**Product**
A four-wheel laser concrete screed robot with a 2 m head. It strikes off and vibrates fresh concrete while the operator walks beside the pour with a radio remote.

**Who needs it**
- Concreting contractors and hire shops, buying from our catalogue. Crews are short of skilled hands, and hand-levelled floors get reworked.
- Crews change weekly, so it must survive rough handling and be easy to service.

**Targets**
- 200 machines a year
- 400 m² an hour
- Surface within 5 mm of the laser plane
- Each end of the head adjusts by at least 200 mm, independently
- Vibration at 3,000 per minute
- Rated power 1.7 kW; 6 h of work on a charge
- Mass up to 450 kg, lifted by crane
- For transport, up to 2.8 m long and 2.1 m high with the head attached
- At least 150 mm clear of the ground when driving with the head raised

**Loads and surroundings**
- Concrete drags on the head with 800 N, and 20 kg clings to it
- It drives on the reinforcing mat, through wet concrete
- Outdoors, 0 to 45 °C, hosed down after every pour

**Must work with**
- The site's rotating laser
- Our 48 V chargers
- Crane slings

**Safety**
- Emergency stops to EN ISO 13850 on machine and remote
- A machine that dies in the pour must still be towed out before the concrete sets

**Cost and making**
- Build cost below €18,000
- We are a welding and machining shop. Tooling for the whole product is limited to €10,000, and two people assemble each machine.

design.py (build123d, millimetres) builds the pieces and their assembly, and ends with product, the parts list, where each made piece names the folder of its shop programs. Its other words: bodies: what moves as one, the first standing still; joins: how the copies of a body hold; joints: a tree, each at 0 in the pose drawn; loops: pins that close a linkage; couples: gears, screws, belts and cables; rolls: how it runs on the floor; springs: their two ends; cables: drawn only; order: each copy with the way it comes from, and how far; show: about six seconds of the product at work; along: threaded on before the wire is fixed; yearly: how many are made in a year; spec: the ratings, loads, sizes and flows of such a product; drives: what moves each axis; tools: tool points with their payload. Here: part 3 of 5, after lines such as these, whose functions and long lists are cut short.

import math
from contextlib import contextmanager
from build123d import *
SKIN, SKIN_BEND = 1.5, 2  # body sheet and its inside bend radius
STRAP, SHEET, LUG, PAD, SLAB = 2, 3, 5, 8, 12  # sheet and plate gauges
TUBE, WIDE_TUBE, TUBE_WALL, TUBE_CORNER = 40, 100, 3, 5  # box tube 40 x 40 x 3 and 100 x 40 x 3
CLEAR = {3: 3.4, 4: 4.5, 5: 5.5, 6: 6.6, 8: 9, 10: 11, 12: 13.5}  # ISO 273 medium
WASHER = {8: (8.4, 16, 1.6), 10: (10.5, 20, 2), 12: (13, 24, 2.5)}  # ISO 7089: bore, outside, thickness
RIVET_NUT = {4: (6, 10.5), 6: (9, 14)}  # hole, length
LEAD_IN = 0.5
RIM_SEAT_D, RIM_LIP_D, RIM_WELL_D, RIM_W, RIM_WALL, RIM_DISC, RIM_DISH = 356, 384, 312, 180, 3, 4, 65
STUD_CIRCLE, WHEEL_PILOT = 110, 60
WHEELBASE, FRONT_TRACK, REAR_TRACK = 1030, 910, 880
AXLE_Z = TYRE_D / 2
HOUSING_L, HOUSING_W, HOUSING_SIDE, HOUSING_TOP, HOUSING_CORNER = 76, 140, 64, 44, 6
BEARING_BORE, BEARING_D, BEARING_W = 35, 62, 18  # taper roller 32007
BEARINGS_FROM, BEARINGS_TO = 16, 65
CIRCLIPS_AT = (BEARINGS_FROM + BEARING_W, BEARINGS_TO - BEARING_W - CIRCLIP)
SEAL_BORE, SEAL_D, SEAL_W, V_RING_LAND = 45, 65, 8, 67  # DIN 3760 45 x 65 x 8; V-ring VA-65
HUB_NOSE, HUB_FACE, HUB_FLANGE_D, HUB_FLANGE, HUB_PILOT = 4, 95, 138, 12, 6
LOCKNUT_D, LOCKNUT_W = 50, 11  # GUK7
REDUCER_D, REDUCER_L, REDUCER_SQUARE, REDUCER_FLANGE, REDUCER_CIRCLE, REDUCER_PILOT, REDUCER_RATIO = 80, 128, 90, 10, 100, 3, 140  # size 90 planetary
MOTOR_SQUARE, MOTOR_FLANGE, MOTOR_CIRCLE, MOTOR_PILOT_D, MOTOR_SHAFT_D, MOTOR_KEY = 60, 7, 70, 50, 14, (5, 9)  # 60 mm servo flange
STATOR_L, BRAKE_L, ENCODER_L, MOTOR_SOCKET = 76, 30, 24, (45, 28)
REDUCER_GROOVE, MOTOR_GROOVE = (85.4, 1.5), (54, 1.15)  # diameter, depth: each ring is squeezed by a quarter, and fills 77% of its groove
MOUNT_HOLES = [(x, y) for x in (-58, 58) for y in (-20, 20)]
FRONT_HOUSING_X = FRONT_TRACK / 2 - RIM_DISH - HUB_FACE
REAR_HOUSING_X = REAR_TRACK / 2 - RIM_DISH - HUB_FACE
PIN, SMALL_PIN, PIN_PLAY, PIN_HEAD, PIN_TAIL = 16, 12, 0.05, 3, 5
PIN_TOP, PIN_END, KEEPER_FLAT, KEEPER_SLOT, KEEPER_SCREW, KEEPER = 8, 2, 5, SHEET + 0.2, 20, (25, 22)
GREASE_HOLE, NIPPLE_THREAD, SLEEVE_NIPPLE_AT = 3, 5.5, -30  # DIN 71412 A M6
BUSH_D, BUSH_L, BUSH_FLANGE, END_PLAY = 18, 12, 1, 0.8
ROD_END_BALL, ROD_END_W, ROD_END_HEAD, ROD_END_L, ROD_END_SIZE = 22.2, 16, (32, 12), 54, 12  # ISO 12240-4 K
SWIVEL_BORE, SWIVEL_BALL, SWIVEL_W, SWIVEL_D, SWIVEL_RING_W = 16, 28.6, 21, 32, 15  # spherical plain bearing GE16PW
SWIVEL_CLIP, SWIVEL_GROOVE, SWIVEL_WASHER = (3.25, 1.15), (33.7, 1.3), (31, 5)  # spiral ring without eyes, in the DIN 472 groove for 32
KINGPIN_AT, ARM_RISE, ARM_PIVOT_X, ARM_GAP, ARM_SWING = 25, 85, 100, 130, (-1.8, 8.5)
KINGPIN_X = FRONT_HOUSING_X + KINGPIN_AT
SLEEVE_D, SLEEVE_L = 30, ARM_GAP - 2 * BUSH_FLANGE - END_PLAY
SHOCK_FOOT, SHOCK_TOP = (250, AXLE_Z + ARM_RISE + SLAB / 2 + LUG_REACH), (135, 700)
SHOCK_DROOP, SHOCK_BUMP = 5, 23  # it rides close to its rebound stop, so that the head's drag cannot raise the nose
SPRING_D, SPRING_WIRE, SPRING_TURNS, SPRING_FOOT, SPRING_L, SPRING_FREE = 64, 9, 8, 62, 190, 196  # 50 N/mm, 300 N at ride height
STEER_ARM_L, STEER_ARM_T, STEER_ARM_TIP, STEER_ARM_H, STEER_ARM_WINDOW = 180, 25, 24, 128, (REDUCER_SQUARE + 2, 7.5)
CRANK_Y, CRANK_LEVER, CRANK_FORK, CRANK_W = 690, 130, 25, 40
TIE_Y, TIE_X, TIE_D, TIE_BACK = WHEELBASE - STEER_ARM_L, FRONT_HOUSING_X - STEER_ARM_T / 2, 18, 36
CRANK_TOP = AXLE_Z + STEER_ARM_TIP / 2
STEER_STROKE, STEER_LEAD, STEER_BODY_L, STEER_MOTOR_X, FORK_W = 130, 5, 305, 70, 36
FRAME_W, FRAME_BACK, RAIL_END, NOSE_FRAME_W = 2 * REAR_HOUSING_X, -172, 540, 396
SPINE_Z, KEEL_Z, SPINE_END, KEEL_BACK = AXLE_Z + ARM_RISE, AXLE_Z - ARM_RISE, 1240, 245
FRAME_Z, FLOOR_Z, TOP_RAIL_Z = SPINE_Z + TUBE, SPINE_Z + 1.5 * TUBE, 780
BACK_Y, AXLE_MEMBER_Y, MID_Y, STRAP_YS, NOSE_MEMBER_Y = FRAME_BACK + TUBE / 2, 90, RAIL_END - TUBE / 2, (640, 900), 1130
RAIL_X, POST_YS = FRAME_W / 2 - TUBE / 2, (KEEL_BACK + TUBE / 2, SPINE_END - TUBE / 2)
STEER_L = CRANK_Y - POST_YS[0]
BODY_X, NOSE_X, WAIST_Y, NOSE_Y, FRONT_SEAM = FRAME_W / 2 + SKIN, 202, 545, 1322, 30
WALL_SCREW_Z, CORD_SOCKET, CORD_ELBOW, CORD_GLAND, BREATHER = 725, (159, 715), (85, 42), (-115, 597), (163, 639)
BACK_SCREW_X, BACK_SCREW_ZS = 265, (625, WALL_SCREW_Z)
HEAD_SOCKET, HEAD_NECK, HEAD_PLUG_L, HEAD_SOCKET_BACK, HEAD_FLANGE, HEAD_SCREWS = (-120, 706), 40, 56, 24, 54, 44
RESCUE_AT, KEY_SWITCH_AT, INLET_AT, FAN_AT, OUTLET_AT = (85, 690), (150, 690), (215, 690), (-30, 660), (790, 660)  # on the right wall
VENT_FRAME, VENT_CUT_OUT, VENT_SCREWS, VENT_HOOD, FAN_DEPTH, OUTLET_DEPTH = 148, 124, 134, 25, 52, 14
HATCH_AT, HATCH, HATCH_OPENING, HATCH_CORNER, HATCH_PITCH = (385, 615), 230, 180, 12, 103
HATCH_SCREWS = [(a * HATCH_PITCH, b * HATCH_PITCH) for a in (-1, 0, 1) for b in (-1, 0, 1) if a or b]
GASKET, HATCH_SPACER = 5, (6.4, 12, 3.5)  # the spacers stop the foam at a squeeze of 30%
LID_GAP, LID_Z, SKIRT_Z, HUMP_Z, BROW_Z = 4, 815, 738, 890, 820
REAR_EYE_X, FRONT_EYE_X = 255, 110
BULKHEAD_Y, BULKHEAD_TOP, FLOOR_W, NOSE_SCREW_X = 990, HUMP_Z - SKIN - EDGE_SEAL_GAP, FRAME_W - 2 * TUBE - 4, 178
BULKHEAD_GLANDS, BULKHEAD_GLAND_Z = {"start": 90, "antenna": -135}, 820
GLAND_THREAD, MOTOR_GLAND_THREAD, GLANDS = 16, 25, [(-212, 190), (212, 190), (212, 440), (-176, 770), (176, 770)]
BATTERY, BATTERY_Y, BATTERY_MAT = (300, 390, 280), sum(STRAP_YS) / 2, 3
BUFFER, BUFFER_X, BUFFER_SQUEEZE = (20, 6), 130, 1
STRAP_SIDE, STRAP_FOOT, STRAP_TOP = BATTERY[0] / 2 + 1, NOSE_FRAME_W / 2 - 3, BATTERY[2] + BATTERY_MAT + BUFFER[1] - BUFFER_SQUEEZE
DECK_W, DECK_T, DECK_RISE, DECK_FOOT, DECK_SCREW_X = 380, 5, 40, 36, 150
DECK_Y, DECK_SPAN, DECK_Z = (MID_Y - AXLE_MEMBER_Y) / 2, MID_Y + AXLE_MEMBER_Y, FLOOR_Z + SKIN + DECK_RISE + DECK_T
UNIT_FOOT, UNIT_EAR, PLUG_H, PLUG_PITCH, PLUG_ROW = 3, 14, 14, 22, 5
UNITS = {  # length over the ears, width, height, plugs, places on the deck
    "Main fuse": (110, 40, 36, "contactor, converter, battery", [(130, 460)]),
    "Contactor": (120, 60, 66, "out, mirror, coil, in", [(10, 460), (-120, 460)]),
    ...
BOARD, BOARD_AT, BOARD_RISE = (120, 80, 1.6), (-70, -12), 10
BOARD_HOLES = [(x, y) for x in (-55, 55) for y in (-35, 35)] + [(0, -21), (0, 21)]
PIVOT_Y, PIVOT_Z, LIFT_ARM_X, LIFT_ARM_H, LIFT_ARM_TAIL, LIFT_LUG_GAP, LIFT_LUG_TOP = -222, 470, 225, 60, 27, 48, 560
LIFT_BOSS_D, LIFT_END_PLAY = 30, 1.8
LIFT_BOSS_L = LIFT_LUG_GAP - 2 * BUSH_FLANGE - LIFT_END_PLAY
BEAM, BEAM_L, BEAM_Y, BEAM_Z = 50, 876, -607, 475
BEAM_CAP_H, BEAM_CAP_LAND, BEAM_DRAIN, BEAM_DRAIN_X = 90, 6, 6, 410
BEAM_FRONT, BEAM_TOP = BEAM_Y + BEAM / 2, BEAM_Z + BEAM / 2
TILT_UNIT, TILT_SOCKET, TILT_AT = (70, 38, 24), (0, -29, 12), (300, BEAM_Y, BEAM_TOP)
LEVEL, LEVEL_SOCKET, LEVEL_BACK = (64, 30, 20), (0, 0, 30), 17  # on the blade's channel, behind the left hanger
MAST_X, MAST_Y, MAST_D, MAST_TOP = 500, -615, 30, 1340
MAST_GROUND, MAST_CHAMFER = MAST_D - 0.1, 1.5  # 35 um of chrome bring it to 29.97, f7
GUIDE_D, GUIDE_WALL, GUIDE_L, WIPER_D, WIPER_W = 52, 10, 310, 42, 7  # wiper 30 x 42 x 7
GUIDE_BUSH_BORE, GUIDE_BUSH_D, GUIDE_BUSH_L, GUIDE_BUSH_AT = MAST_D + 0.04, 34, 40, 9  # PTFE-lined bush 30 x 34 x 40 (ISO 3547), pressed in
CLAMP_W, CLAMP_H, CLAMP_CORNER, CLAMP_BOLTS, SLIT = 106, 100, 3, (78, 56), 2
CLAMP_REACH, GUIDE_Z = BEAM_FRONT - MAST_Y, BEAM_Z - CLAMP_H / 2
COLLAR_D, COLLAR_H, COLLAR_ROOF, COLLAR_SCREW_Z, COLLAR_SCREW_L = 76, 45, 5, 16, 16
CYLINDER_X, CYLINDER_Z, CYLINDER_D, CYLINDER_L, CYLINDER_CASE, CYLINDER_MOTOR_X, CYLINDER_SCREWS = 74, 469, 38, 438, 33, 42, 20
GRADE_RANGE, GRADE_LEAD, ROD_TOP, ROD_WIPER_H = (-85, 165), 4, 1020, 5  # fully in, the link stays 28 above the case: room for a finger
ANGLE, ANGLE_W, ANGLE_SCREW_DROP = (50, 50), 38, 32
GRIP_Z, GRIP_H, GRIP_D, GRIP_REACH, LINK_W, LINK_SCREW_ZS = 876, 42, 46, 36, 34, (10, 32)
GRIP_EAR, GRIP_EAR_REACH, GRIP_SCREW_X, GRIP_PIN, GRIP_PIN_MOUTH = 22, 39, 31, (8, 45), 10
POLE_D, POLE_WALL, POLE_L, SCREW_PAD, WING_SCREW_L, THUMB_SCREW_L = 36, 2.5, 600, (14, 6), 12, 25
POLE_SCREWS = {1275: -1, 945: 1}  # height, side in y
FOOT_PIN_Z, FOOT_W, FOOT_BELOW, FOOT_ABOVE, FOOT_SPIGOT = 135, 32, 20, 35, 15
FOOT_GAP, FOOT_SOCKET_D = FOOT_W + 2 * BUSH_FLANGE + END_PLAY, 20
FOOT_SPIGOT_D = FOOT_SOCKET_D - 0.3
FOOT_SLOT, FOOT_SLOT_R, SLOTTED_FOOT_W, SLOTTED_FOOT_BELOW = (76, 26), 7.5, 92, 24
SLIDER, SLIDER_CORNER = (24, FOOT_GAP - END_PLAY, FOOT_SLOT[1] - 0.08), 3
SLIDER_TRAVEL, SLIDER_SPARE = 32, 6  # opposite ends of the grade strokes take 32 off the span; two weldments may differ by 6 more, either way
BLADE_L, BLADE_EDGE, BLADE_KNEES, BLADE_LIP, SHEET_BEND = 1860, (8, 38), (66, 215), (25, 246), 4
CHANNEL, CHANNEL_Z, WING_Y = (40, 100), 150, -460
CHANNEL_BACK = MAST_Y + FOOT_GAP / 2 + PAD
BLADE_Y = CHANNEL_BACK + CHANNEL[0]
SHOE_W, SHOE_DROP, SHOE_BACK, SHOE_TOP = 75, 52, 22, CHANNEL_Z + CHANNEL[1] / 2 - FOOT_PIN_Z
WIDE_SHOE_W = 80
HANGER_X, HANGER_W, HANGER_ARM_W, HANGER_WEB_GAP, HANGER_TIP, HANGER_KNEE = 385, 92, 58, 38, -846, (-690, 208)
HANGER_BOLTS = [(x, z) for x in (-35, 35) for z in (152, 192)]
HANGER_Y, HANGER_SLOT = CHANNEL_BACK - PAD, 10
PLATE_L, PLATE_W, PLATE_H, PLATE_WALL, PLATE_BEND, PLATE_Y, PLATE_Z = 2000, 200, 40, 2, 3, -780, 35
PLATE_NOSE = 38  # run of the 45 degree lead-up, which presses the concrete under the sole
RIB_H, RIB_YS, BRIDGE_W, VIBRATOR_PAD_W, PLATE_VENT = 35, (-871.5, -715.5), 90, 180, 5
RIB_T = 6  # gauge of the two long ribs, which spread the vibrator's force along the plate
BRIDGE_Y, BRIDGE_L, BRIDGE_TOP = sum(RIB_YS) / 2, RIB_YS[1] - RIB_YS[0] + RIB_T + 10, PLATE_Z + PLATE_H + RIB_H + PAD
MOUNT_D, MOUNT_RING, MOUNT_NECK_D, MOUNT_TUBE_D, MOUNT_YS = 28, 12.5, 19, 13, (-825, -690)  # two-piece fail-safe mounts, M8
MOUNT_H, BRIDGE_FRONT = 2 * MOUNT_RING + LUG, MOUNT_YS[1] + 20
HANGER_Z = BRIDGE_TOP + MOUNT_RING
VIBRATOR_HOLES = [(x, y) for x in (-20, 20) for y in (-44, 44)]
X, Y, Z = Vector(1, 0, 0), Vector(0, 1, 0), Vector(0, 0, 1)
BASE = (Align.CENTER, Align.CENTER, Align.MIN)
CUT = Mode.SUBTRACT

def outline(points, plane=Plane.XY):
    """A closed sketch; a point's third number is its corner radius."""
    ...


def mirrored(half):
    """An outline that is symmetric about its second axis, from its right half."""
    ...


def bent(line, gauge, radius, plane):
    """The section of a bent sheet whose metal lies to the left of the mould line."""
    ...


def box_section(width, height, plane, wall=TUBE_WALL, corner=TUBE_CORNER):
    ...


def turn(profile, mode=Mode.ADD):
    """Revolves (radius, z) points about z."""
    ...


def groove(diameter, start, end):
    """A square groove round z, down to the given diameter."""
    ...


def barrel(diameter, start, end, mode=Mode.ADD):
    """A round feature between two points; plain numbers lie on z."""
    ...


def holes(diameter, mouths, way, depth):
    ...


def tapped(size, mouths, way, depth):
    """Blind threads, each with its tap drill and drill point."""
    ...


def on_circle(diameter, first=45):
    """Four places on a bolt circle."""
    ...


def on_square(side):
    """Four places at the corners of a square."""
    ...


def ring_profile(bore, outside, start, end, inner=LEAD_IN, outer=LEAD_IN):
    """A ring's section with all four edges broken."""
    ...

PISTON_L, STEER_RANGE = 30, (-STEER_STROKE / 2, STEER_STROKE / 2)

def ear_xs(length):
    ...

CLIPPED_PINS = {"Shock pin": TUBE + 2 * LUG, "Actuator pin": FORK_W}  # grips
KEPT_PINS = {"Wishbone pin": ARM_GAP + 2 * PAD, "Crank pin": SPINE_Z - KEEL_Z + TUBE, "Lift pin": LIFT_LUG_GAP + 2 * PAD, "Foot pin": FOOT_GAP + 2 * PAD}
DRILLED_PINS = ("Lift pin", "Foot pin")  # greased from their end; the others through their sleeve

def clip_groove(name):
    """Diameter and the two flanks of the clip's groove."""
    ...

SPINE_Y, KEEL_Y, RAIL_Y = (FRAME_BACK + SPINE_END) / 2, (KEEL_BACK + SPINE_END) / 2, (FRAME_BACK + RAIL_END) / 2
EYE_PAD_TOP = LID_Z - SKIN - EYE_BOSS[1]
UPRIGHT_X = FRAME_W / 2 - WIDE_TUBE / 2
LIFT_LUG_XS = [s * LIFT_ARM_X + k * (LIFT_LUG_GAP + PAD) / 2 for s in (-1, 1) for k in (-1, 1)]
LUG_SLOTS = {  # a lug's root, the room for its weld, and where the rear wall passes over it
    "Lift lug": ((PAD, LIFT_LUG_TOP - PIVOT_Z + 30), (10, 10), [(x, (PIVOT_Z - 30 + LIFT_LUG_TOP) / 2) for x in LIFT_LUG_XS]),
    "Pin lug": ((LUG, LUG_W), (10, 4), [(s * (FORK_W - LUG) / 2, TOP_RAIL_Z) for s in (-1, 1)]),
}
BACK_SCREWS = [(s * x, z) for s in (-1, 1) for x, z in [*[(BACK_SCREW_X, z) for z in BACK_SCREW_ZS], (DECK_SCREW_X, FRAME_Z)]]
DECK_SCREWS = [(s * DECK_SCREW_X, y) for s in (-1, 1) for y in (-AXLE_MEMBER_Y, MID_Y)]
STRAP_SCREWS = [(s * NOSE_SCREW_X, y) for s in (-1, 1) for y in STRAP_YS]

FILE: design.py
def make_deck():  # carries and cools the electrics
    knee, toe = DECK_SPAN / 2 - DECK_FOOT / 2 - DECK_T, DECK_SPAN / 2 + DECK_FOOT / 2
    with BuildPart() as deck:
        extrude(bent([(-toe, 0), (-knee, 0), (-knee, DECK_RISE), (knee, DECK_RISE), (knee, 0), (toe, 0)], DECK_T, DECK_T + 1, Plane.YZ),
            DECK_W / 2, both=True)
        holes(CLEAR[6] + 0.9, [(x, y - DECK_Y) for x, y in DECK_SCREWS], Z, DECK_T)
        holes(4, [(x + ear, y - DECK_Y, DECK_RISE) for length, *_, spots in UNITS.values() for x, y in spots for ear in ear_xs(length)], Z, DECK_T)
        holes(3, [(BOARD_AT[0] + x, BOARD_AT[1] + y - DECK_Y, DECK_RISE) for x, y in BOARD_HOLES], Z, DECK_T)
    return deck.part


def make_controller_board():
    with BuildPart() as board:
        Box(*BOARD, align=BASE)
        with Locations(*BOARD_HOLES):
            Hole(1.6)
    return board.part


# Lift frame


def make_lift_arm():  # along y from its pivot
    with BuildPart() as arm:
        extrude(box_section(TUBE, LIFT_ARM_H, Plane.XZ.offset(-LIFT_ARM_TAIL)), PIVOT_Y - BEAM_FRONT + LIFT_ARM_TAIL)
        holes(LIFT_BOSS_D, [(-TUBE / 2, 0, 0)], X, TUBE)
    return arm.part


def lift_boss_profile():
    return ring_profile(BUSH_D, LIFT_BOSS_D - 0.1, -LIFT_BOSS_L / 2, LIFT_BOSS_L / 2)


def make_lift_boss():
    with BuildPart() as boss:
        turn(lift_boss_profile())
    return boss.part


def make_crossbeam():
    with BuildPart() as beam:
        extrude(box_section(BEAM, BEAM, Plane.YZ), BEAM_L / 2, both=True)
        holes(RIVET_NUT[4][0], [(TILT_AT[0] + x, 0, BEAM / 2) for x in ear_xs(TILT_UNIT[0])], -Z, TUBE_WALL)
        holes(BEAM_DRAIN, [(s * BEAM_DRAIN_X, 0, -BEAM / 2) for s in (-1, 1)], Z, TUBE_WALL)
    return beam.part


def make_beam_cap():  # about the middle of the beam's front face
    """Keeps the beam's end square, and leads the mast's moment from the guide plate into all four walls."""
    back = BEAM / 2 + BEAM_CAP_LAND
    with BuildPart() as cap:
        extrude(outline(mirrored([(BEAM_CAP_H / 2, 0), (back, BEAM + BEAM_CAP_LAND, 4)])), LUG / 2, both=True)
    return cap.part


def make_beam_cheek():  # about the beam's lower front edge
    with BuildPart() as cheek:
        extrude(outline([(0, 0), (-BEAM - 8, 0, 2), (-BEAM - 8, -28, 3), (20, -28, 20), (76, 0, 10), (76, 40, 6), (0, 40)]), LUG / 2, both=True)
    return cheek.part


GUIDE_BOLTS = [(s * CLAMP_BOLTS[0] / 2, k * CLAMP_BOLTS[1] / 2) for s in (-1, 1) for k in (-1, 1)]
ANGLE_SCREWS = [(CYLINDER_X + s * CYLINDER_SCREWS / 2, CYLINDER_Z - ANGLE_SCREW_DROP - BEAM_Z) for s in (-1, 1)]


def make_guide_plate():  # about the mast, at the beam's height
    inner, outer, edge = -125, CYLINDER_X + ANGLE_W / 2, CLAMP_H / 2
    corners = [(inner, -20, 4), (-CLAMP_W / 2 - 6, -edge, 6), (outer, -edge, 4), (outer, -8, 4), (CLAMP_W / 2, -8, 4),
        (CLAMP_W / 2, edge, 4), (-CLAMP_W / 2 - 6, edge, 6), (inner, 20, 4)]
    with BuildPart() as plate:
        extrude(outline(corners), SLAB / 2, both=True)
        with Locations(*GUIDE_BOLTS):
            Hole(5)
        with Locations(*ANGLE_SCREWS):
            Hole(3)
    return plate.part


def make_guide_block():  # about the guide's axis; the outer bolts draw its slit shut
    with BuildPart() as block:
        with BuildSketch():
            RectangleRounded(CLAMP_W, 2 * CLAMP_REACH, CLAMP_CORNER)
            Circle(GUIDE_D / 2, mode=CUT)
        extrude(amount=CLAMP_H / 2, both=True)
        chamfer(block.edges().filter_by(GeomType.CIRCLE).filter_by(lambda edge: edge.radius > GUIDE_D / 4), LEAD_IN)
        Box(CLAMP_W, SLIT, CLAMP_H, align=(Align.MIN, Align.CENTER, Align.CENTER), mode=CUT)
        holes(CLEAR[10], [(x, -CLAMP_REACH, z) for x, z in GUIDE_BOLTS], Y, 2 * CLAMP_REACH)
    return block.part


def guide_sleeve_profile():
    bore, seat, wiper, outside, depth = GUIDE_D / 2 - GUIDE_WALL, GUIDE_BUSH_D / 2, WIPER_D / 2, GUIDE_D / 2, GUIDE_BUSH_L + GUIDE_BUSH_AT
    end = [(bore, depth), (seat, depth), (seat, WIPER_W + 1), (seat + LEAD_IN, WIPER_W), (wiper, WIPER_W), (wiper, 1), (wiper + LEAD_IN, 0),
        (outside - LEAD_IN, 0), (outside, LEAD_IN)]
    return end + [(r, GUIDE_L - z) for r, z in reversed(end)]


def make_guide_sleeve():
    with BuildPart() as sleeve:
        turn(guide_sleeve_profile())
    return sleeve.part


COLLAR_GROOVE = (COLLAR_D - 4, COLLAR_H - 11, COLLAR_H - 9)


def guide_collar_profile():
    seat, outside, roof = GUIDE_D / 2 + 0.05, COLLAR_D / 2, COLLAR_H - COLLAR_ROOF
    return [(seat + 1, 0), (outside - 1, 0), (outside, 1), (outside, COLLAR_H - 1), (outside - 1, COLLAR_H), (MAST_D / 2 + 2, COLLAR_H),
        (MAST_D / 2 + 1, COLLAR_H - 1), (MAST_D / 2 + 1, roof), (seat, roof), (seat, 1)]


def make_guide_collar():
    with BuildPart() as collar:
        turn(guide_collar_profile())
        groove(*COLLAR_GROOVE)
        holes(6, [(-COLLAR_D / 2, 0, COLLAR_SCREW_Z)], X, COLLAR_D)
    return collar.part


def make_cylinder_foot():  # aluminium angle about its heel
    reach, drop = ANGLE
    with BuildPart() as foot:
        extrude(outline([(0, 0), (reach, 0), (reach, PAD), (PAD, PAD), (PAD, drop), (0, drop)]), ANGLE_W / 2, both=True)
        for s in (-1, 1):
            holes(CLEAR[6], [(CLAMP_REACH, 0, s * CYLINDER_SCREWS / 2)], Y, PAD)
            holes(CLEAR[6], [(0, ANGLE_SCREW_DROP, s * CYLINDER_SCREWS / 2)], X, PAD)
    return foot.part


# Masts


MAST_L, MAST_PIN_AT, FOOT_SOCKET_L = MAST_TOP - FOOT_PIN_Z - FOOT_ABOVE, GRIP_Z + GRIP_H / 2 - FOOT_PIN_Z - FOOT_ABOVE, FOOT_SPIGOT + 2


def make_mast():
    """Solid, so that it springs back when the blade catches a starter bar; its tip and cross hole are eased to pass wipers and bushes."""
    radius, face = MAST_GROUND / 2, MAST_D / 2 - MAST_CHAMFER
    with BuildPart() as mast:
        turn([(0, FOOT_SOCKET_L + 0.3 * FOOT_SOCKET_D), (FOOT_SOCKET_D / 2, FOOT_SOCKET_L), (FOOT_SOCKET_D / 2, 0), (face, 0),
            (radius, radius - face), (radius, MAST_L - radius + face), (face, MAST_L), (0, MAST_L)])
        for s in (-1, 1):
            with Locations(Plane((0, s * MAST_D / 2, MAST_PIN_AT), z_dir=s * Y)):
                CounterSinkHole(GRIP_PIN[0] / 2, GRIP_PIN_MOUTH / 2, MAST_D / 2 + 1, 90)
    return mast.part


def make_mast_foot():  # about its pin
    with BuildPart() as foot:
        with BuildSketch(Plane.XY.offset(-FOOT_BELOW)):
            Rectangle(FOOT_W, FOOT_W)
        extrude(amount=FOOT_BELOW + FOOT_ABOVE)
        barrel(FOOT_SPIGOT_D, FOOT_ABOVE, FOOT_ABOVE + FOOT_SPIGOT)
        holes(BUSH_D, [(0, -FOOT_W / 2, 0)], Y, FOOT_W)
    return foot.part


def slotted_foot_side(top):
    left, right = (s * SLOTTED_FOOT_W / 2 - SLIDER_TRAVEL / 2 for s in (-1, 1))
    return outline([(left, -SLOTTED_FOOT_BELOW, 8), (right, -SLOTTED_FOOT_BELOW, 8), (right, top), (left, top)], Plane.XZ)


def make_slotted_foot():  # about its pin; the slot takes up what a cross slope and the weldments' scatter do to the span
    with BuildPart() as foot:
        extrude(slotted_foot_side(FOOT_ABOVE), SLIDER[1] / 2, both=True)
        barrel(FOOT_SPIGOT_D, FOOT_ABOVE, FOOT_ABOVE + FOOT_SPIGOT)
        with BuildSketch(Plane.XZ):
            with Locations((-SLIDER_TRAVEL / 2, 0)):
                RectangleRounded(*FOOT_SLOT, FOOT_SLOT_R)
        extrude(amount=FOOT_GAP, both=True, mode=CUT)
    return foot.part


def make_foot_slider():  # grease from the pin reaches its faces, and fills the slot
    with BuildPart() as slider:
        Box(*SLIDER)
        chamfer(slider.edges().filter_by(Axis.Y), SLIDER_CORNER)
        holes(PIN, [(0, -FOOT_GAP, 0)], Y, 2 * FOOT_GAP)
        Hole(GREASE_HOLE / 2)
    return slider.part


def mast_clamp_plan():
    with BuildSketch() as plan:
        Circle(GRIP_D / 2)
        with Locations((GRIP_REACH / 2, 0)):
            Rectangle(GRIP_REACH, LINK_W)
        with Locations((-GRIP_EAR_REACH / 2, 0)):
            Rectangle(GRIP_EAR_REACH, GRIP_EAR)
        fillet([v for v in plan.vertices() if 10 < abs(v.X) < GRIP_REACH - 1 and abs(v.Y) > 1], 8)
        fillet([v for v in plan.vertices() if abs(v.X) > GRIP_REACH - 1], 2)
    return plan.sketch


def make_mast_clamp():
    """A cross pin carries the head; the pinch screw, on the flat of its ear, takes out the play."""
    with BuildPart() as clamp:
        extrude(mast_clamp_plan(), GRIP_H)
        Hole(MAST_D / 2)
        with Locations((-GRIP_REACH, 0)):
            Box(2 * GRIP_REACH, SLIT, 2 * GRIP_H, mode=CUT)
        holes(CLEAR[6], [(-GRIP_SCREW_X, 0, GRIP_H / 2)], -Y, GRIP_EAR)
        holes(6, [(-GRIP_SCREW_X, 0, GRIP_H / 2)], Y, GRIP_EAR)
        holes(GRIP_PIN[0], [(0, -GRIP_D / 2, GRIP_H / 2)], Y, GRIP_D)
        tapped(6, [(GRIP_REACH, 0, z) for z in LINK_SCREW_ZS], -X, 14)
    return clamp.part


def make_rod_link():  # from the foot of the clamp's face
    reach, top = CYLINDER_X - GRIP_REACH, ROD_TOP - GRIP_Z + PAD
    with BuildPart() as link:
        extrude(bent([(reach + 16, top), (0, top), (0, 0)], PAD, 12, Plane.XZ), LINK_W / 2, both=True)
        holes(CLEAR[10], [(reach, 0, top)], -Z, PAD)
        holes(CLEAR[6], [(0, 0, z) for z in LINK_SCREW_ZS], X, PAD)
    return link.part


def make_receiver_pole():
    with BuildPart() as pole:
        barrel(POLE_D, 0, POLE_L)
        Hole(POLE_D / 2 - POLE_WALL)
        for z, side in POLE_SCREWS.items():
            holes(6, [(0, 0, z - GRIP_Z - GRIP_H)], side * Y, POLE_D)
    return pole.part


def make_screw_pad():
    side, thickness = SCREW_PAD
    with BuildPart() as pad:
        Box(side, side, thickness, align=BASE)
        Hole(3)
    return pad.part


# Scraper and hangers, from the blade's back and the floor


def make_blade():
    with BuildPart() as blade:
        extrude(bent([BLADE_LIP, (0, BLADE_KNEES[1]), (0, BLADE_KNEES[0]), BLADE_EDGE], SHEET, SHEET_BEND, Plane.YZ), BLADE_L / 2, both=True)
    return blade.part


LEVEL_AT = Vector(-HANGER_X, CHANNEL_BACK + LEVEL_BACK, CHANNEL_Z + CHANNEL[1] / 2)


def make_blade_channel():
    depth, height = CHANNEL
    with BuildPart() as channel:
        extrude(bent([(-height / 2, depth), (-height / 2, 0), (height / 2, 0), (height / 2, depth)], SHEET, SHEET_BEND, Plane.XY),
            BLADE_L / 2, both=True)
        holes(RIVET_NUT[4][0], [(height / 2, depth - LEVEL_BACK, LEVEL_AT.X + x) for x in ear_xs(LEVEL[0])], -X, SHEET)
    return channel.part


def make_channel_cover():  # closes the channel into a box, which withstands a snag at the blade's end
    with BuildPart() as cover:
        Box(BLADE_L, STRAP, CHANNEL[1] - 2 * SHEET, align=(Align.CENTER, Align.MIN, Align.CENTER))
    return cover.part


def make_wing():
    tip, top, foot = WING_Y - BLADE_Y, BLADE_LIP[1] + 2, BLADE_EDGE[1] + 2
    back = [(0, BLADE_KNEES[1] + 6), (-6, CHANNEL_Z + CHANNEL[1] / 2), (-CHANNEL[0], CHANNEL_Z + CHANNEL[1] / 2, 2),
        (-CHANNEL[0], CHANNEL_Z - CHANNEL[1] / 2, 2), (-6, CHANNEL_Z - CHANNEL[1] / 2, 3), (-6, foot, 3)]
    with BuildPart() as wing:
        extrude(outline([(tip, foot, 3), (tip, top, 3), (8, top, 6), *back[1:]]), SHEET / 2, both=True)
    return wing.part


def make_shoe(width, middle=0):
    """The clevis of a mast foot, about the pin; its tall leg is welded across the channel, the other takes the keeper's screw. S355MC takes its tight bends."""
    half = FOOT_GAP / 2 + PAD
    line = [(-half, SHOE_BACK), (-half, -SHOE_DROP), (half, -SHOE_DROP), (half, SHOE_TOP)]
    with BuildPart() as shoe:
        extrude(bent(line, PAD, PAD, Plane.YZ.offset(middle)), width / 2, both=True)
        holes(PIN, [(0, -FOOT_GAP, 0)], Y, 2 * FOOT_GAP)
        holes(6, [(-KEEPER_SCREW, -half, 0)], Y, PAD)
    return shoe.part


def make_pinned_shoe():
    return make_shoe(SHOE_W)


def make_wide_shoe():  # its legs close both sides of the right foot's slot
    return make_shoe(WIDE_SHOE_W, -SLIDER_TRAVEL / 2)


def make_hanger_pad():
    with BuildPart() as pad:
        with BuildSketch():
            with Locations((0, CHANNEL_Z + 10)):
                RectangleRounded(HANGER_W + 6, CHANNEL[1] + 32, 4)
        extrude(amount=PAD)
        with Locations(*HANGER_BOLTS):
            Hole(4)
    return pad.part


def make_hanger_back():
    with BuildPart() as back:
        with BuildSketch():
            with Locations((0, CHANNEL_Z + 12)):
                RectangleRounded(HANGER_W, CHANNEL[1] + 10, 4)
            with Locations(*HANGER_BOLTS):
                SlotCenterToCenter(HANGER_SLOT, CLEAR[8], rotation=90, mode=CUT)
        extrude(amount=LUG)
    return back.part


HANGER_L = HANGER_Y - LUG - HANGER_TIP


def make_hanger_sole():  # along y from the back plate
    with BuildPart() as sole:
        extrude(outline(mirrored([(HANGER_ARM_W / 2, 0), (HANGER_ARM_W / 2, -HANGER_L, 4)])), LUG)
        with Locations(*[(0, y - HANGER_Y + LUG) for y in MOUNT_YS]):
            Hole(MOUNT_NECK_D / 2)
    return sole.part


def make_hanger_web():
    knee, height = HANGER_Y - LUG - HANGER_KNEE[0], HANGER_KNEE[1] - HANGER_Z - LUG
    with BuildPart() as web:
        extrude(outline([(0, 0), (HANGER_L - 6, 0), (HANGER_L - 6, 16, 2), (knee, height, 10), (0, height)]), LUG / 2, both=True)
    return web.part

# Vibrating plate


def make_plate_box():  # sole and lead-up, about the middle of the sole
    knee, rise = PLATE_W / 2 - PLATE_NOSE, PLATE_H - PLATE_WALL * (1 + math.sqrt(0.5))
    with BuildPart() as box:
        extrude(bent([(-PLATE_W / 2, 0), (knee, 0), (knee + rise, rise)], PLATE_WALL, PLATE_BEND, Plane.YZ), PLATE_L / 2 - STRAP, both=True)
    return box.part


def make_plate_top():  # with the rear wall; it closes the box
    half = PLATE_W / 2
    with BuildPart() as top:
        extrude(bent([(half, PLATE_H), (-half, PLATE_H), (-half, PLATE_WALL)], PLATE_WALL, PLATE_BEND, Plane.YZ), PLATE_L / 2 - STRAP, both=True)
        holes(PLATE_VENT, [(0, BRIDGE_Y - PLATE_Y, PLATE_H)], -Z, PLATE_WALL)  # vent for welding, under the vibrator's pad
    return top.part


def make_plate_cap():
    half = PLATE_W / 2
    with BuildPart() as cap:
        extrude(outline([(-half, PLATE_H, PLATE_WALL + PLATE_BEND), (-half, 0, 1), (half, 0, 12), (half, PLATE_H, 1)]), STRAP / 2, both=True)
    return cap.part


def make_plate_rib():
    with BuildPart() as rib:
        Box(PLATE_L - 2 * STRAP, RIB_T, RIB_H, align=BASE)
    return rib.part


CROSS_RIB_L = RIB_YS[1] - RIB_YS[0] - RIB_T


def make_cross_rib():
    with BuildPart() as rib:
        Box(SHEET, CROSS_RIB_L, RIB_H, align=BASE)
    return rib.part


def make_bridge():
    with BuildPart() as bridge:
        with BuildSketch():
            with Locations((0, -BRIDGE_L / 2)):
                RectangleRounded(BRIDGE_W, BRIDGE_FRONT - BRIDGE_Y + BRIDGE_L / 2, 4, align=(Align.CENTER, Align.MIN))
        extrude(amount=-PAD)
        with Locations(*[(0, y - BRIDGE_Y) for y in MOUNT_YS]):
            Hole(4)
    return bridge.part


def make_vibrator_pad():
    with BuildPart() as pad:
        with BuildSketch():
            RectangleRounded(VIBRATOR_PAD_W, BRIDGE_L, 4)
        extrude(amount=-PAD)
        with Locations(*VIBRATOR_HOLES):
            Hole(3)
    return pad.part


# Where each copy goes, in the order of assembly

places, bodies, tyres, benches = {}, {"chassis": []}, {}, [[]]
joins, joints, loops, couples, drives, springs, cables = [], [], [], [], [], [], []
SIDES = {-1: "left", 1: "right"}


def spot(origin, up=Z, across=None):
    """A place whose z points along up and whose x along across."""
    return Plane(origin, x_dir=across, z_dir=up).location


def way_of(place, way):
    return (place * Pos(way)).position - place.position


def numbers(vector):
    return [round(v, 4) + 0 for v in Vector(vector)]


def copy_of(piece, place, body):
    places.setdefault(piece, []).append(place)
    name = f"{piece}-{len(places[piece])}"
    bodies.setdefault(body, []).append(name)
    return name


def step(names, way=None, travel=0, path=None):
    move = {"path": [numbers(p) for p in path]} if path else {"from": numbers(way.normalized()), "travel": travel} if way else {}
    benches[-1].append({"put": names, **move})


def fit(piece, place, way=None, travel=60, body="chassis", to=(), how="weld", path=None):
    """Puts one copy in, and joins it to others."""
    name = copy_of(piece, place, body)
    step([name], way, travel, path)
    joins.extend([name, other, how] for other in to)
    return name


def fit_unit(parts, way=None, travel=60):
    """Puts in the parts of one bought unit: (piece, place, body)."""
    names = [copy_of(*part) for part in parts]
    step(names, way, travel)
    return names


def fit_each(piece, seats, travel, body="chassis"):
    """Puts in like fasteners, all along the axis of the first."""
    names = [copy_of(piece, seat, body) for seat in seats]
    step(names, way_of(seats[0], Z), travel)
    return names


@contextmanager
def bench(name, way, travel):
    """Builds a group aside, then puts it in."""
    benches.append([])
    yield
    steps = benches.pop()
    benches[-1].append({"group": name, "steps": steps})
    step(["@" + name], way, travel)


def pin(piece, middle, axis, across, body="chassis"):
    """A headed pin from the side that axis points to, and its clip."""
    grip = CLIPPED_PINS[piece]
    head = spot(Vector(middle) + axis * grip / 2, axis, -across)
    name = fit(piece, head, axis, grip + 15, body)
    fit("Clip 9", head * Pos(0, 0, clip_groove(piece)[1]), across, 25, body, [name], "snap")


def kept_pin(piece, middle, axis, toward, body="chassis", screw="Screw M6x10, thread lock"):
    """A pin from the side that axis points to; there its keeper slides into the slot and is screwed down."""
    grip = KEPT_PINS[piece]
    face = spot(Vector(middle) + axis * grip / 2, axis, toward)
    fit(piece, face, axis, grip + 15, body)
    fit("Pin keeper", face, way_of(face, Y), 30, body)
    fit_each(screw, [face * Pos(KEEPER_SCREW, 0, SHEET)], 20, body)
    if piece in DRILLED_PINS:
        fit_each("Grease nipple", [face * Pos(0, 0, PIN_TOP)], 12, body)


def both_ends(place, length):
    return [end * Pos(0, 0, length / 2) for end in (place, place * Rot(180, 0, 0))]


def bushes(seat, place, length, body):
    for end in both_ends(place, length):
        fit("Flange bush", end, way_of(end, Z), 20, body, [seat], "press")


def seals(piece, seat, place, length, body):
    for end in both_ends(place, length):
        fit(piece, end, way_of(end, Z), 20, body, [seat], "glue")


def bush_sleeve(sleeve, place, body):
    bushes(sleeve, place, SLEEVE_L, body)
    seals("Pivot seal", sleeve, place, SLEEVE_L, body)
    fit_each("Grease nipple", [place * spot((SLEEVE_D / 2, 0, SLEEVE_NIPPLE_AT), X)], 12, body)


def rod_end(ball, outward, body, ball_body):
    """A rod end with its jam nut."""
    fit("Jam nut M12", spot(ball - outward * TIE_BACK, outward, Y), outward, 20, body)
    place = spot(ball, Z, outward)
    fit_unit([("Rod end 12", place, body), ("Rod end ball 12", place, ball_body)], outward, 45)


def rivet_nuts(size, seats, tube, body="chassis"):
    for seat in seats:
        fit(f"Rivet nut M{size}", seat, way_of(seat, Z), 20, body, [tube], "crimp")


def fit_sensor(piece, size, at, seat, body):
    ears = [Pos(at) * Pos(x, 0, 0) for x in ear_xs(size[0])]
    rivet_nuts(4, ears, seat, body)
    fit(piece, Pos(at), Z, 50, body)
    fit_each("Screw M4x12, nylon patch", [ear * Pos(0, 0, UNIT_FOOT) for ear in ears], 16, body)


def seal_with(piece, place, others):
    """Sealant from a cartridge."""
    bead = copy_of(piece, place, "chassis")
    benches[-1].append({"put": [bead], "in_place": "poured"})
    joins.extend([bead, other, "glue"] for other in others)


def joint(name, kind, on, moves, at, axis, **more):
    joints.append({"name": name, "type": kind, "on": on, "moves": moves, "at": numbers(at), "axis": numbers(axis), **more})


def loop(between, at, axis, **more):
    loops.append({"between": between, "at": numbers(at), "axis": numbers(axis), **more})


def cylinder_drive(name, case, by, screw, rod, place, stroke, lead, rod_body=None, **rating):
    """The slide of an electric cylinder, and the screw that turns with it."""
    axis = way_of(place, Z)
    joint(name, "slide", case, rod_body or f"{name} rod", place.position, axis, range=list(stroke))
    joint(f"{name} screw", "hinge", case, f"{name} screw", place.position, axis)
    couples.append({"follows": f"{name} screw", "drive": name, "ratio": -360 / lead, "between": [screw, rod], "unit": True})
    drives.append({"joint": name, "by": [by, rod], **rating})


def weld_chassis():
    backbone = fit("Backbone", Pos(0, SPINE_Y, SPINE_Z))
    posts = [fit("Keel post", Pos(0, y, AXLE_Z), -Z, to=[backbone]) for y in POST_YS]
    keel = fit("Keel", Pos(0, KEEL_Y, KEEL_Z), -Z, to=posts)
    fit("Steering anchor", spot((WIDE_TUBE / 2, POST_YS[0], CRANK_TOP - SLAB / 2), Z, -Y), X, to=posts[:1])
    for s in SIDES:
        for spine, z in ((backbone, SPINE_Z), (keel, KEEL_Z)):
            for k in (-1, 1):
                fit("Wishbone lug", spot((s * WIDE_TUBE / 2, WHEELBASE + k * (ARM_GAP + PAD) / 2, z), s * Y, Z), s * X, to=[spine])
    tower = fit("Tower", Pos(0, WHEELBASE, SPINE_Z + TUBE / 2), Z, to=[backbone])
    for k in (-1, 1):
        fit("Tower plate", spot((0, WHEELBASE + k * (TUBE + LUG) / 2, SHOCK_TOP[1]), Y, X), k * Y, to=[tower])
    fit("Eye bar", Pos(0, WHEELBASE, HUMP_Z - SKIN - SLAB), Z, to=[tower])
    members = [fit("Cross member", spot((0, y, FRAME_Z), up, X), Z, to=[backbone])
        for y, up in ((BACK_Y, -Y), (-AXLE_MEMBER_Y, Z), (AXLE_MEMBER_Y, Z), (MID_Y, Z))]
    nuts = {members[0]: [spot((s * DECK_SCREW_X, FRAME_BACK, FRAME_Z), -Y) for s in SIDES],
        keel: [spot((0, CRANK_Y + KEEPER_SCREW, KEEL_Z - TUBE / 2), -Z)]}
    for member, y in ((members[1], -AXLE_MEMBER_Y), (members[3], MID_Y)):
        nuts[member] = [Pos(s * DECK_SCREW_X, y, FLOOR_Z) for s in SIDES]
    for y in (*STRAP_YS, NOSE_MEMBER_Y):
        nuts[fit("Nose member", Pos(0, y, FRAME_Z), Z, to=[backbone])] = [Pos(s * NOSE_SCREW_X, y, FLOOR_Z) for s in SIDES]
    uprights = []
    for s in SIDES:
        rail = fit("Side rail", spot((s * RAIL_X, RAIL_Y, FRAME_Z), s * Z, s * X), s * X, to=members)
        plate = fit("Axle plate", spot((s * REAR_HOUSING_X, 0, AXLE_Z), s * X, s * Y), s * X, to=[rail])
        for k, member in zip((-1, 1), members[1:3]):
            fit("Axle gusset", spot((s * (REAR_HOUSING_X - PAD), k * (AXLE_MEMBER_Y - 10), FRAME_Z - TUBE / 2), s * Y, -s * X),
                -Z, 170, to=[plate, member])
        rear = fit("Rear upright", spot((s * UPRIGHT_X, BACK_Y, FLOOR_Z), Z, s * X), Z, to=[rail, members[0]])
        mid = fit("Mid upright", spot((s * RAIL_X, MID_Y, FLOOR_Z), Z, s * X), Z, to=[rail])
        fit("Top rail", Pos(s * RAIL_X, RAIL_Y + TUBE / 2, TOP_RAIL_Z), Z, to=[rear, mid])
        pad = fit("Eye pad", spot((s * UPRIGHT_X, BACK_Y, EYE_PAD_TOP - LUG), Z, s * X), Z, to=[rear])
        fit("Eye boss", Pos(s * REAR_EYE_X, BACK_Y, EYE_PAD_TOP), Z, to=[pad])
        for x in (x for x in LIFT_LUG_XS if x * s > 0):
            fit("Lift lug", spot((x, FRAME_BACK, PIVOT_Z), X, Z), -Y, to=[rear])
        uprights.append(rear)
        nuts[rail] = [spot((s * FRAME_W / 2, y, FRAME_Z), s * X) for y in (BACK_Y, MID_Y)]
        nuts[mid] = [spot((s * FRAME_W / 2, MID_Y, WALL_SCREW_Z), s * X)]
        nuts[rear] = [spot((s * FRAME_W / 2, BACK_Y, WALL_SCREW_Z), s * X), *[spot((s * BACK_SCREW_X, FRAME_BACK, z), -Y) for z in BACK_SCREW_ZS]]
    bar = fit("Top bar", Pos(0, BACK_Y, TOP_RAIL_Z), Z, to=uprights)
    for s in SIDES:
        fit("Pin lug", spot((s * (FORK_W - LUG) / 2, FRAME_BACK, TOP_RAIL_Z), X, Z), -Y, to=[bar])
    for tube, seats in nuts.items():  # set once the chassis is coated
        rivet_nuts(6, seats, tube)


def axle(s, front):
    """The frame of a wheel drive: z points outboard, y up."""
    return spot((s * (FRONT_HOUSING_X if front else REAR_HOUSING_X), WHEELBASE * front, AXLE_Z), s * X, s * Y)


def wheel_name(s, front):
    return f"{SIDES[s]} {'front' if front else 'rear'}"


def motor_place(s, front):
    """The motors' sockets face the middle of the robot."""
    return axle(s, front) * Pos(0, 0, -REDUCER_L) * Rot(0, 0, 180 * ((s > 0) == front))


def fit_drive(s, front):
    name, frame, out = wheel_name(s, front), axle(s, front), s * X
    carrier, wheel, rotor = f"{SIDES[s]} knuckle" if front else "chassis", f"{name} wheel", f"{name} rotor"
    along = lambda z, turned=False: frame * Pos(0, 0, z) * Rot(180 * turned, 0, 0)
    inboard = lambda points, z: [frame * Pos(x, y, z) * Rot(180, 0, 0) for x, y in points]
    with bench(f"{name} drive", out, 300):
        housing = fit("Hub housing", frame, body=carrier)

        def bearing(seat, way):
            cup, _ = fit_unit([("Bearing cup", seat, carrier), ("Bearing cone", seat, wheel)], way, 45)
            joins.append([cup, housing, "press"])

        for way, clip in zip((-out, out), CIRCLIPS_AT):
            fit("Bearing circlip", along(clip), way, 45, carrier, [housing], "snap")
        bearing(along(BEARINGS_TO, True), out)
        fit("Hub seal", along(HOUSING_L - SEAL_W), out, 20, carrier, [housing], "press")
        with bench(f"{name} hub", out, 80):
            hub = fit("Hub", frame, body=wheel)
            for x, y in on_circle(STUD_CIRCLE):
                fit("Wheel stud", frame * Pos(x, y, HUB_FACE - HUB_FLANGE), -out, 40, wheel, [hub], "press")
            fit("Slurry ring", along(HUB_FACE - HUB_FLANGE), -out, 90, wheel, [hub], "press")  # stretched onto its land by hand
            fit("Hub cap", along(HUB_FACE + HUB_PILOT), out, 20, wheel, [hub], "press")
        fit("Cone spacer", along(BEARINGS_FROM + BEARING_W), -out, 55, wheel)
        bearing(along(BEARINGS_FROM), -out)
        fit("Hub locknut", along(BEARINGS_FROM - LOCKNUT_W), -out, 25, wheel)
        fit("Reducer O-ring", along(REDUCER_GROOVE[1] / 2), -out, 20, carrier)
        motor = motor_place(s, front)
        _, output, stage = fit_unit([("Reducer case", frame, carrier), ("Reducer output", frame, wheel),
            ("Reducer input", motor * Pos(0, 0, REDUCER_L), rotor)], -out, 50)
        fit_each("Screw M6x25, thread lock", inboard(on_circle(REDUCER_CIRCLE), -REDUCER_FLANGE), 30, carrier)
        if front:
            fit("Steering arm", spot(frame.position - out * STEER_ARM_T / 2, X, Z), -out, REDUCER_L + 10, carrier)
            fit_each("Screw M10x40, thread lock", inboard(MOUNT_HOLES, -STEER_ARM_T), 45, carrier)
        fit("Motor O-ring", along(MOTOR_GROOVE[1] / 2 - REDUCER_L), -out, 20, carrier)
        parts = [("Motor stator", motor, carrier), ("Motor rotor", motor, rotor), ("Motor brake", motor * Pos(0, 0, -STATOR_L), carrier),
            ("Motor encoder", motor * Pos(0, 0, -STATOR_L - BRAKE_L), carrier)]
        stator, shaft, *_ = fit_unit(parts, -out, 40)
        fit_each("Screw M5x16, thread lock", inboard(on_circle(MOTOR_CIRCLE), -REDUCER_L - MOTOR_FLANGE), 20, carrier)
    if not front:
        fit_each("Screw M10x25, thread lock", inboard(MOUNT_HOLES, -PAD), 30)
    joint(wheel, "hinge", carrier, wheel, along(HUB_FACE + RIM_DISH).position, -X)
    joint(rotor, "hinge", carrier, rotor, motor.position, -X)
    couples.append({"follows": rotor, "drive": wheel, "ratio": REDUCER_RATIO, "between": [stage, output], "unit": True})
    drives.append({"joint": wheel, "by": [stator, shaft], "rated": 120, "peak": 240, "speed": 74, "brake": True})


def fit_wishbone(s, level):
    side, out, z = SIDES[s], s * X, AXLE_Z + level * ARM_RISE
    arm, pivot, ball = f"{side} {'upper' if level > 0 else 'lower'} arm", Vector(s * ARM_PIVOT_X, WHEELBASE, z), Vector(s * KINGPIN_X, WHEELBASE, z)
    with bench(arm, out + Z if level > 0 else out, 60):
        hinge, eye = spot(pivot, Y, Z), spot(ball, -Z, out)
        sleeve = fit("Pivot sleeve", hinge, body=arm)
        plate = fit("Wishbone plate", spot(pivot, Z, -s * Y), out, 30, arm, [sleeve])
        boss = fit("Wishbone boss", eye, out, 50, arm, [plate])
        for k in (-1, 1) * (level > 0):
            fit("Pin lug", spot((s * SHOCK_FOOT[0], WHEELBASE + k * (TUBE + LUG) / 2, z + SLAB / 2), -Y, X), Z, 30, arm, [plate])
        bush_sleeve(sleeve, hinge, arm)
        ring, _ = fit_unit([("Swivel ring", eye, arm), ("Swivel ball", eye, f"{side} knuckle")], -Z, 30)
        joins.append([ring, boss, "press"])
        fit("Swivel circlip", eye * Pos(0, 0, SWIVEL_RING_W / 2), -Z, 15, arm, [boss], "snap")
    kept_pin("Wishbone pin", pivot, -Y, -out)
    joint(arm, "hinge", "chassis", arm, pivot, -s * Y, **({"range": list(ARM_SWING)} if level < 0 else {}))
    if level < 0:
        joint(f"{side} kingpin", "ball", arm, f"{side} knuckle", ball, Z)
    else:
        loop([arm, f"{side} knuckle"], ball, Z, type="ball")


def fit_shock(s):
    side = SIDES[s]
    foot, top = (Vector(s * x, WHEELBASE, z) for x, z in (SHOCK_FOOT, SHOCK_TOP))
    axis = (top - foot).normalized()
    place, body, rod = spot(foot, axis, Y.cross(axis)), f"{side} shock body", f"{side} shock rod"
    *_, spring = fit_unit([("Shock body", place, body), ("Shock rod", place, rod),
        ("Shock spring", place * Pos(0, 0, SPRING_FOOT), body)], s * X, 120)
    pin("Shock pin", top, Y, s * X)  # draws out forward, away from the bulkhead
    pin("Shock pin", foot, -Y, Z, f"{side} upper arm")
    joint(f"{side} shock pivot", "hinge", "chassis", body, top, Y)
    joint(f"{side} shock", "slide", body, rod, foot, axis, range=[-SHOCK_DROOP, SHOCK_BUMP])
    loop([rod, f"{side} upper arm"], foot, Y)
    springs.append({"copy": spring, "from": [rod, numbers(foot + axis * SPRING_FOOT)], "to": [body, numbers(foot + axis * (SPRING_FOOT + SPRING_L))]})


TIE_Z = CRANK_TOP + WASHER[12][2] + ROD_END_W / 2
STEER_PLACE = spot((CRANK_LEVER, POST_YS[0], CRANK_TOP - SLAB / 2), Y, X)


def screw_rod_end(screw, ball, body, side):
    """Clamps a rod end's ball on its washer."""
    fit("Washer M12", spot(ball - Z * ROD_END_W / 2, -Z), side, 40, body)
    fit_each(screw, [spot(ball + Z * ROD_END_W / 2)], 55, body)


def swivel_faces(s, level):
    """The outer and the inner face of a wishbone's ball."""
    return both_ends(spot((s * KINGPIN_X, WHEELBASE, AXLE_Z + level * ARM_RISE), level * Z), SWIVEL_W)


def screw_swivel(s, level):
    """Clamps a wishbone's ball to the hub housing, between two hardened coned washers; the screw is tightened to 120 N m."""
    outer, body = swivel_faces(s, level)[0], f"{SIDES[s]} knuckle"
    fit("Swivel washer", outer, level * Z, 20, body)
    fit_each("Screw M16x55, thread lock", [outer * Pos(0, 0, SWIVEL_WASHER[1])], 60, body)


def fit_steering():
    middle = Vector(0, CRANK_Y, AXLE_Z)
    with bench("bell crank", X, 420):
        sleeve = fit("Pivot sleeve", spot(middle, Z, -X), body="bell crank")
        fit("Bell crank", Pos(0, CRANK_Y, CRANK_TOP), Z, 80, "bell crank", [sleeve])
        bush_sleeve(sleeve, spot(middle, Z, -X), "bell crank")
        for s, side in SIDES.items():
            rod, inner, outer = f"{side} tie rod", Vector(s * CRANK_FORK, TIE_Y, TIE_Z), Vector(s * TIE_X, TIE_Y, TIE_Z)
            with bench(rod, Z, 30):
                fit("Tie rod", spot(inner + s * X * TIE_BACK, s * X), body=rod)
                rod_end(inner, -s * X, rod, "bell crank")
                rod_end(outer, s * X, rod, f"{side} knuckle")
            screw_rod_end("Screw M12x45", inner, "bell crank", Y)
            fit_each("Lock nut M12", [spot((inner.X, inner.Y, CRANK_TOP - SLAB), -Z)], 20, "bell crank")
            joint(rod, "ball", "bell crank", rod, inner, Z)
            loop([rod, f"{side} knuckle"], outer, Z, type="ball")
    kept_pin("Crank pin", middle, -Z, Y, screw="Screw M6x16, thread lock")
    place = STEER_PLACE
    parts = [("Steering case", place, "steering case"), ("Steering motor", place * Pos(STEER_MOTOR_X, 0, 82), "steering case"),
        ("Steering wiper", place * Pos(0, 0, STEER_BODY_L - ROD_WIPER_H), "steering case"),
        ("Steering screw", place, "steering screw"), ("Steering rod", place, "steering rod")]
    _, motor, _, screw, rod = fit_unit(parts, X, 50)
    tip = place.position + Y * STEER_L
    pin("Actuator pin", place.position, Z, X)
    pin("Actuator pin", tip, Z, X, "steering rod")
    joints.insert(0, {"name": "bell crank", "type": "hinge", "on": "chassis", "moves": "bell crank", "at": numbers(middle), "axis": [0, 0, 1]})
    joint("steering pivot", "hinge", "chassis", "steering case", place.position, Z)
    cylinder_drive("steering", "steering case", motor, screw, rod, place, STEER_RANGE, STEER_LEAD, rated=2000, peak=3000, speed=35, brake=True)
    loop(["steering rod", "bell crank"], tip, Z)


def fit_running_gear():
    fit_steering()
    for s, side in SIDES.items():
        fit_drive(s, False)
        fit_wishbone(s, -1)
        fit_drive(s, True)
        fit("Swivel washer", swivel_faces(s, -1)[1], Y, 40, f"{side} knuckle")
        screw_swivel(s, -1)
        fit("Swivel washer", swivel_faces(s, 1)[1], Z, 20, f"{side} knuckle")
        fit_wishbone(s, 1)
        fit_shock(s)
        screw_swivel(s, 1)
        screw_rod_end("Screw M12x40, thread lock", Vector(s * TIE_X, TIE_Y, TIE_Z), f"{side} knuckle", -Y)


def fit_panel_part(pieces, at, out, nut="Panel nut", across=None):
    names = fit_unit([(piece, spot(at, out, across), "chassis") for piece in pieces], out, 55)
    joins.extend([name, names[0], "glue"] for name in names[1:])  # sold as one sealed part
    fit(nut, spot(Vector(at) - out * SKIN, -out), -out, 50)


def fit_electrics():
    floor_top = FLOOR_Z + SKIN
    with bench("floor", Z, 460):
        fit("Floor", Pos())
        for x, y in GLANDS:
            fit_panel_part(["Motor gland"], (x, y, floor_top), Z, "Motor gland nut")
    tray = fit("Battery tray", Pos(0, BATTERY_Y, floor_top), Z, 440)
    fit("Battery mat", Pos(0, BATTERY_Y, floor_top + SKIN), Z, 440, to=[tray], how="glue")
    fit("Battery", Pos(0, BATTERY_Y, floor_top + SKIN + BATTERY_MAT), Z, 440)
    for y in STRAP_YS:
        with bench(f"strap at {y}", Z, 440):
            strap = fit("Battery strap", Pos(0, y, floor_top + SKIN))
            for s in SIDES:
                fit("Battery buffer", Pos(s * BUFFER_X, y, floor_top + SKIN + STRAP_TOP), -Z, 20, to=[strap], how="glue")
    fit_each("Screw M6x20, thread lock", [Pos(*p, floor_top + SKIN + STRAP) for p in STRAP_SCREWS], 20)
    for x in BULKHEAD_GLANDS.values():
        fit_panel_part(["Gland"], (x, BULKHEAD_Y, BULKHEAD_GLAND_Z), Y, "Gland nut")
    with bench("deck", Z, 440):
        fit("Deck", Pos(0, DECK_Y, floor_top))
        for name, (length, *_, spots) in UNITS.items():
            for x, y in spots:
                fit(name, Pos(x, y, DECK_Z), Z, 90)
                fit_each("Screw M4x8, nylon patch", [Pos(x + ear, y, DECK_Z + UNIT_FOOT) for ear in ear_xs(length)], 12)
        posts = [Pos(BOARD_AT[0] + x, BOARD_AT[1] + y, DECK_Z) for x, y in BOARD_HOLES]
        fit_each("Board spacer", posts, 12)
        fit("Controller board", Pos(*BOARD_AT, DECK_Z + BOARD_RISE), Z)
        fit_each("Screw M3x8, nylon patch", [p * Pos(0, 0, BOARD_RISE + BOARD[2]) for p in posts], 12)
    fit_each("Screw M6x20, thread lock", [Pos(*p, floor_top + DECK_T) for p in DECK_SCREWS], 20)


def fit_right_wall(wall):
    """Sockets, switch, hatch and vents all lie on the dry side of the bulkhead."""
    fit_panel_part(["Rescue socket"], (BODY_X, *RESCUE_AT), X)
    fit_panel_part(["Key switch"], (BODY_X, *KEY_SWITCH_AT), X)
    fit_panel_part(["Charging inlet"], (BODY_X, *INLET_AT), X)
    for piece, x, at in (("Filter fan", BODY_X, FAN_AT), ("Outlet filter", NOSE_X, OUTLET_AT)):
        place = spot((x, *at), X, Y)
        seats = [place * Pos(*p) for p in on_square(VENT_SCREWS)]
        rivet_nuts(4, seats, wall)
        fit(piece, place, X, FAN_DEPTH + 10)
        fit_each("Screw M4x12, nylon patch", [seat * Pos(0, 0, UNIT_FOOT) for seat in seats], 16)
    place = spot((BODY_X, *HATCH_AT), X, Y)
    seats = [place * Pos(*p) for p in HATCH_SCREWS]
    rivet_nuts(6, seats, wall)
    fit("Hatch gasket", place, X, 20, to=[wall], how="glue")
    fit_each("Hatch spacer", seats, 20)
    fit("Hatch", place * Pos(0, 0, HATCH_SPACER[2]), X, 20)
    fit_each("Panel screw, nylon patch", [seat * Pos(0, 0, HATCH_SPACER[2] + STRAP) for seat in seats], 16)


def fit_body():
    with bench("shell", Z, 560):
        chin = fit("Chin", Pos())
        walls = [fit(f"{side.capitalize()} wall", Pos(), s * X, to=[chin]) for s, side in SIDES.items()]
        fit("Front wall", Pos(), Y, to=walls)
    fit_each("Screw M6x16, thread lock", [Pos(s * NOSE_SCREW_X, NOSE_MEMBER_Y, FLOOR_Z + SKIN) for s in SIDES], 20)
    fit("Edge seal", Pos(0, BULKHEAD_Y - SKIN / 2), Z, 440, to=["Floor-1"], how="press")  # pushed on by hand, length by length
    for s in SIDES:
        fit_each("Panel screw, nylon patch", [spot((s * BODY_X, y, z), s * X) for y in (BACK_Y, MID_Y) for z in (FRAME_Z, WALL_SCREW_Z)], 16)
    for s, wall, across in zip(SIDES, walls, (-X, -Y)):  # laid before the rear wall, which beds in it
        corner = spot((s * (FRAME_W / 2 - TUBE_CORNER), FRAME_BACK + TUBE_CORNER, FLOOR_Z), Z, across)
        seal_with("Corner sealant", corner, [wall, "Rear wall-1"])
    with bench("rear wall", -Y, 90):
        rear = fit("Rear wall", Pos())
        socket = spot((HEAD_SOCKET[0], FRAME_BACK - SKIN, HEAD_SOCKET[1]), -Y, X)
        seats = [socket * Pos(*p) for p in on_square(HEAD_SCREWS)]
        rivet_nuts(4, seats, rear)
        fit("Head socket", socket, -Y, 55)
        fit_each("Screw M4x12, nylon patch", [seat * Pos(0, 0, UNIT_FOOT) for seat in seats], 16)
        for piece, (x, z), nut in (("Panel socket", CORD_SOCKET, "Panel nut"), ("Gland", CORD_GLAND, "Gland nut"), ("Breather", BREATHER, "Gland nut")):
            fit_panel_part([piece], (x, FRAME_BACK - SKIN, z), -Y, nut, X)
    fit_each("Panel screw, nylon patch", [spot((x, FRAME_BACK - SKIN, z), -Y) for x, z in BACK_SCREWS], 16)
    seal_with("Sealant", Pos(), ["Floor-1", "Side rail-1", "Side rail-2", rear, *walls])
    for lug, (*_, spots) in LUG_SLOTS.items():
        for x, z in spots:
            seal_with(f"{lug} sealant", spot((x, FRAME_BACK, z), -Y, X), [rear])
    fit_right_wall(walls[1])
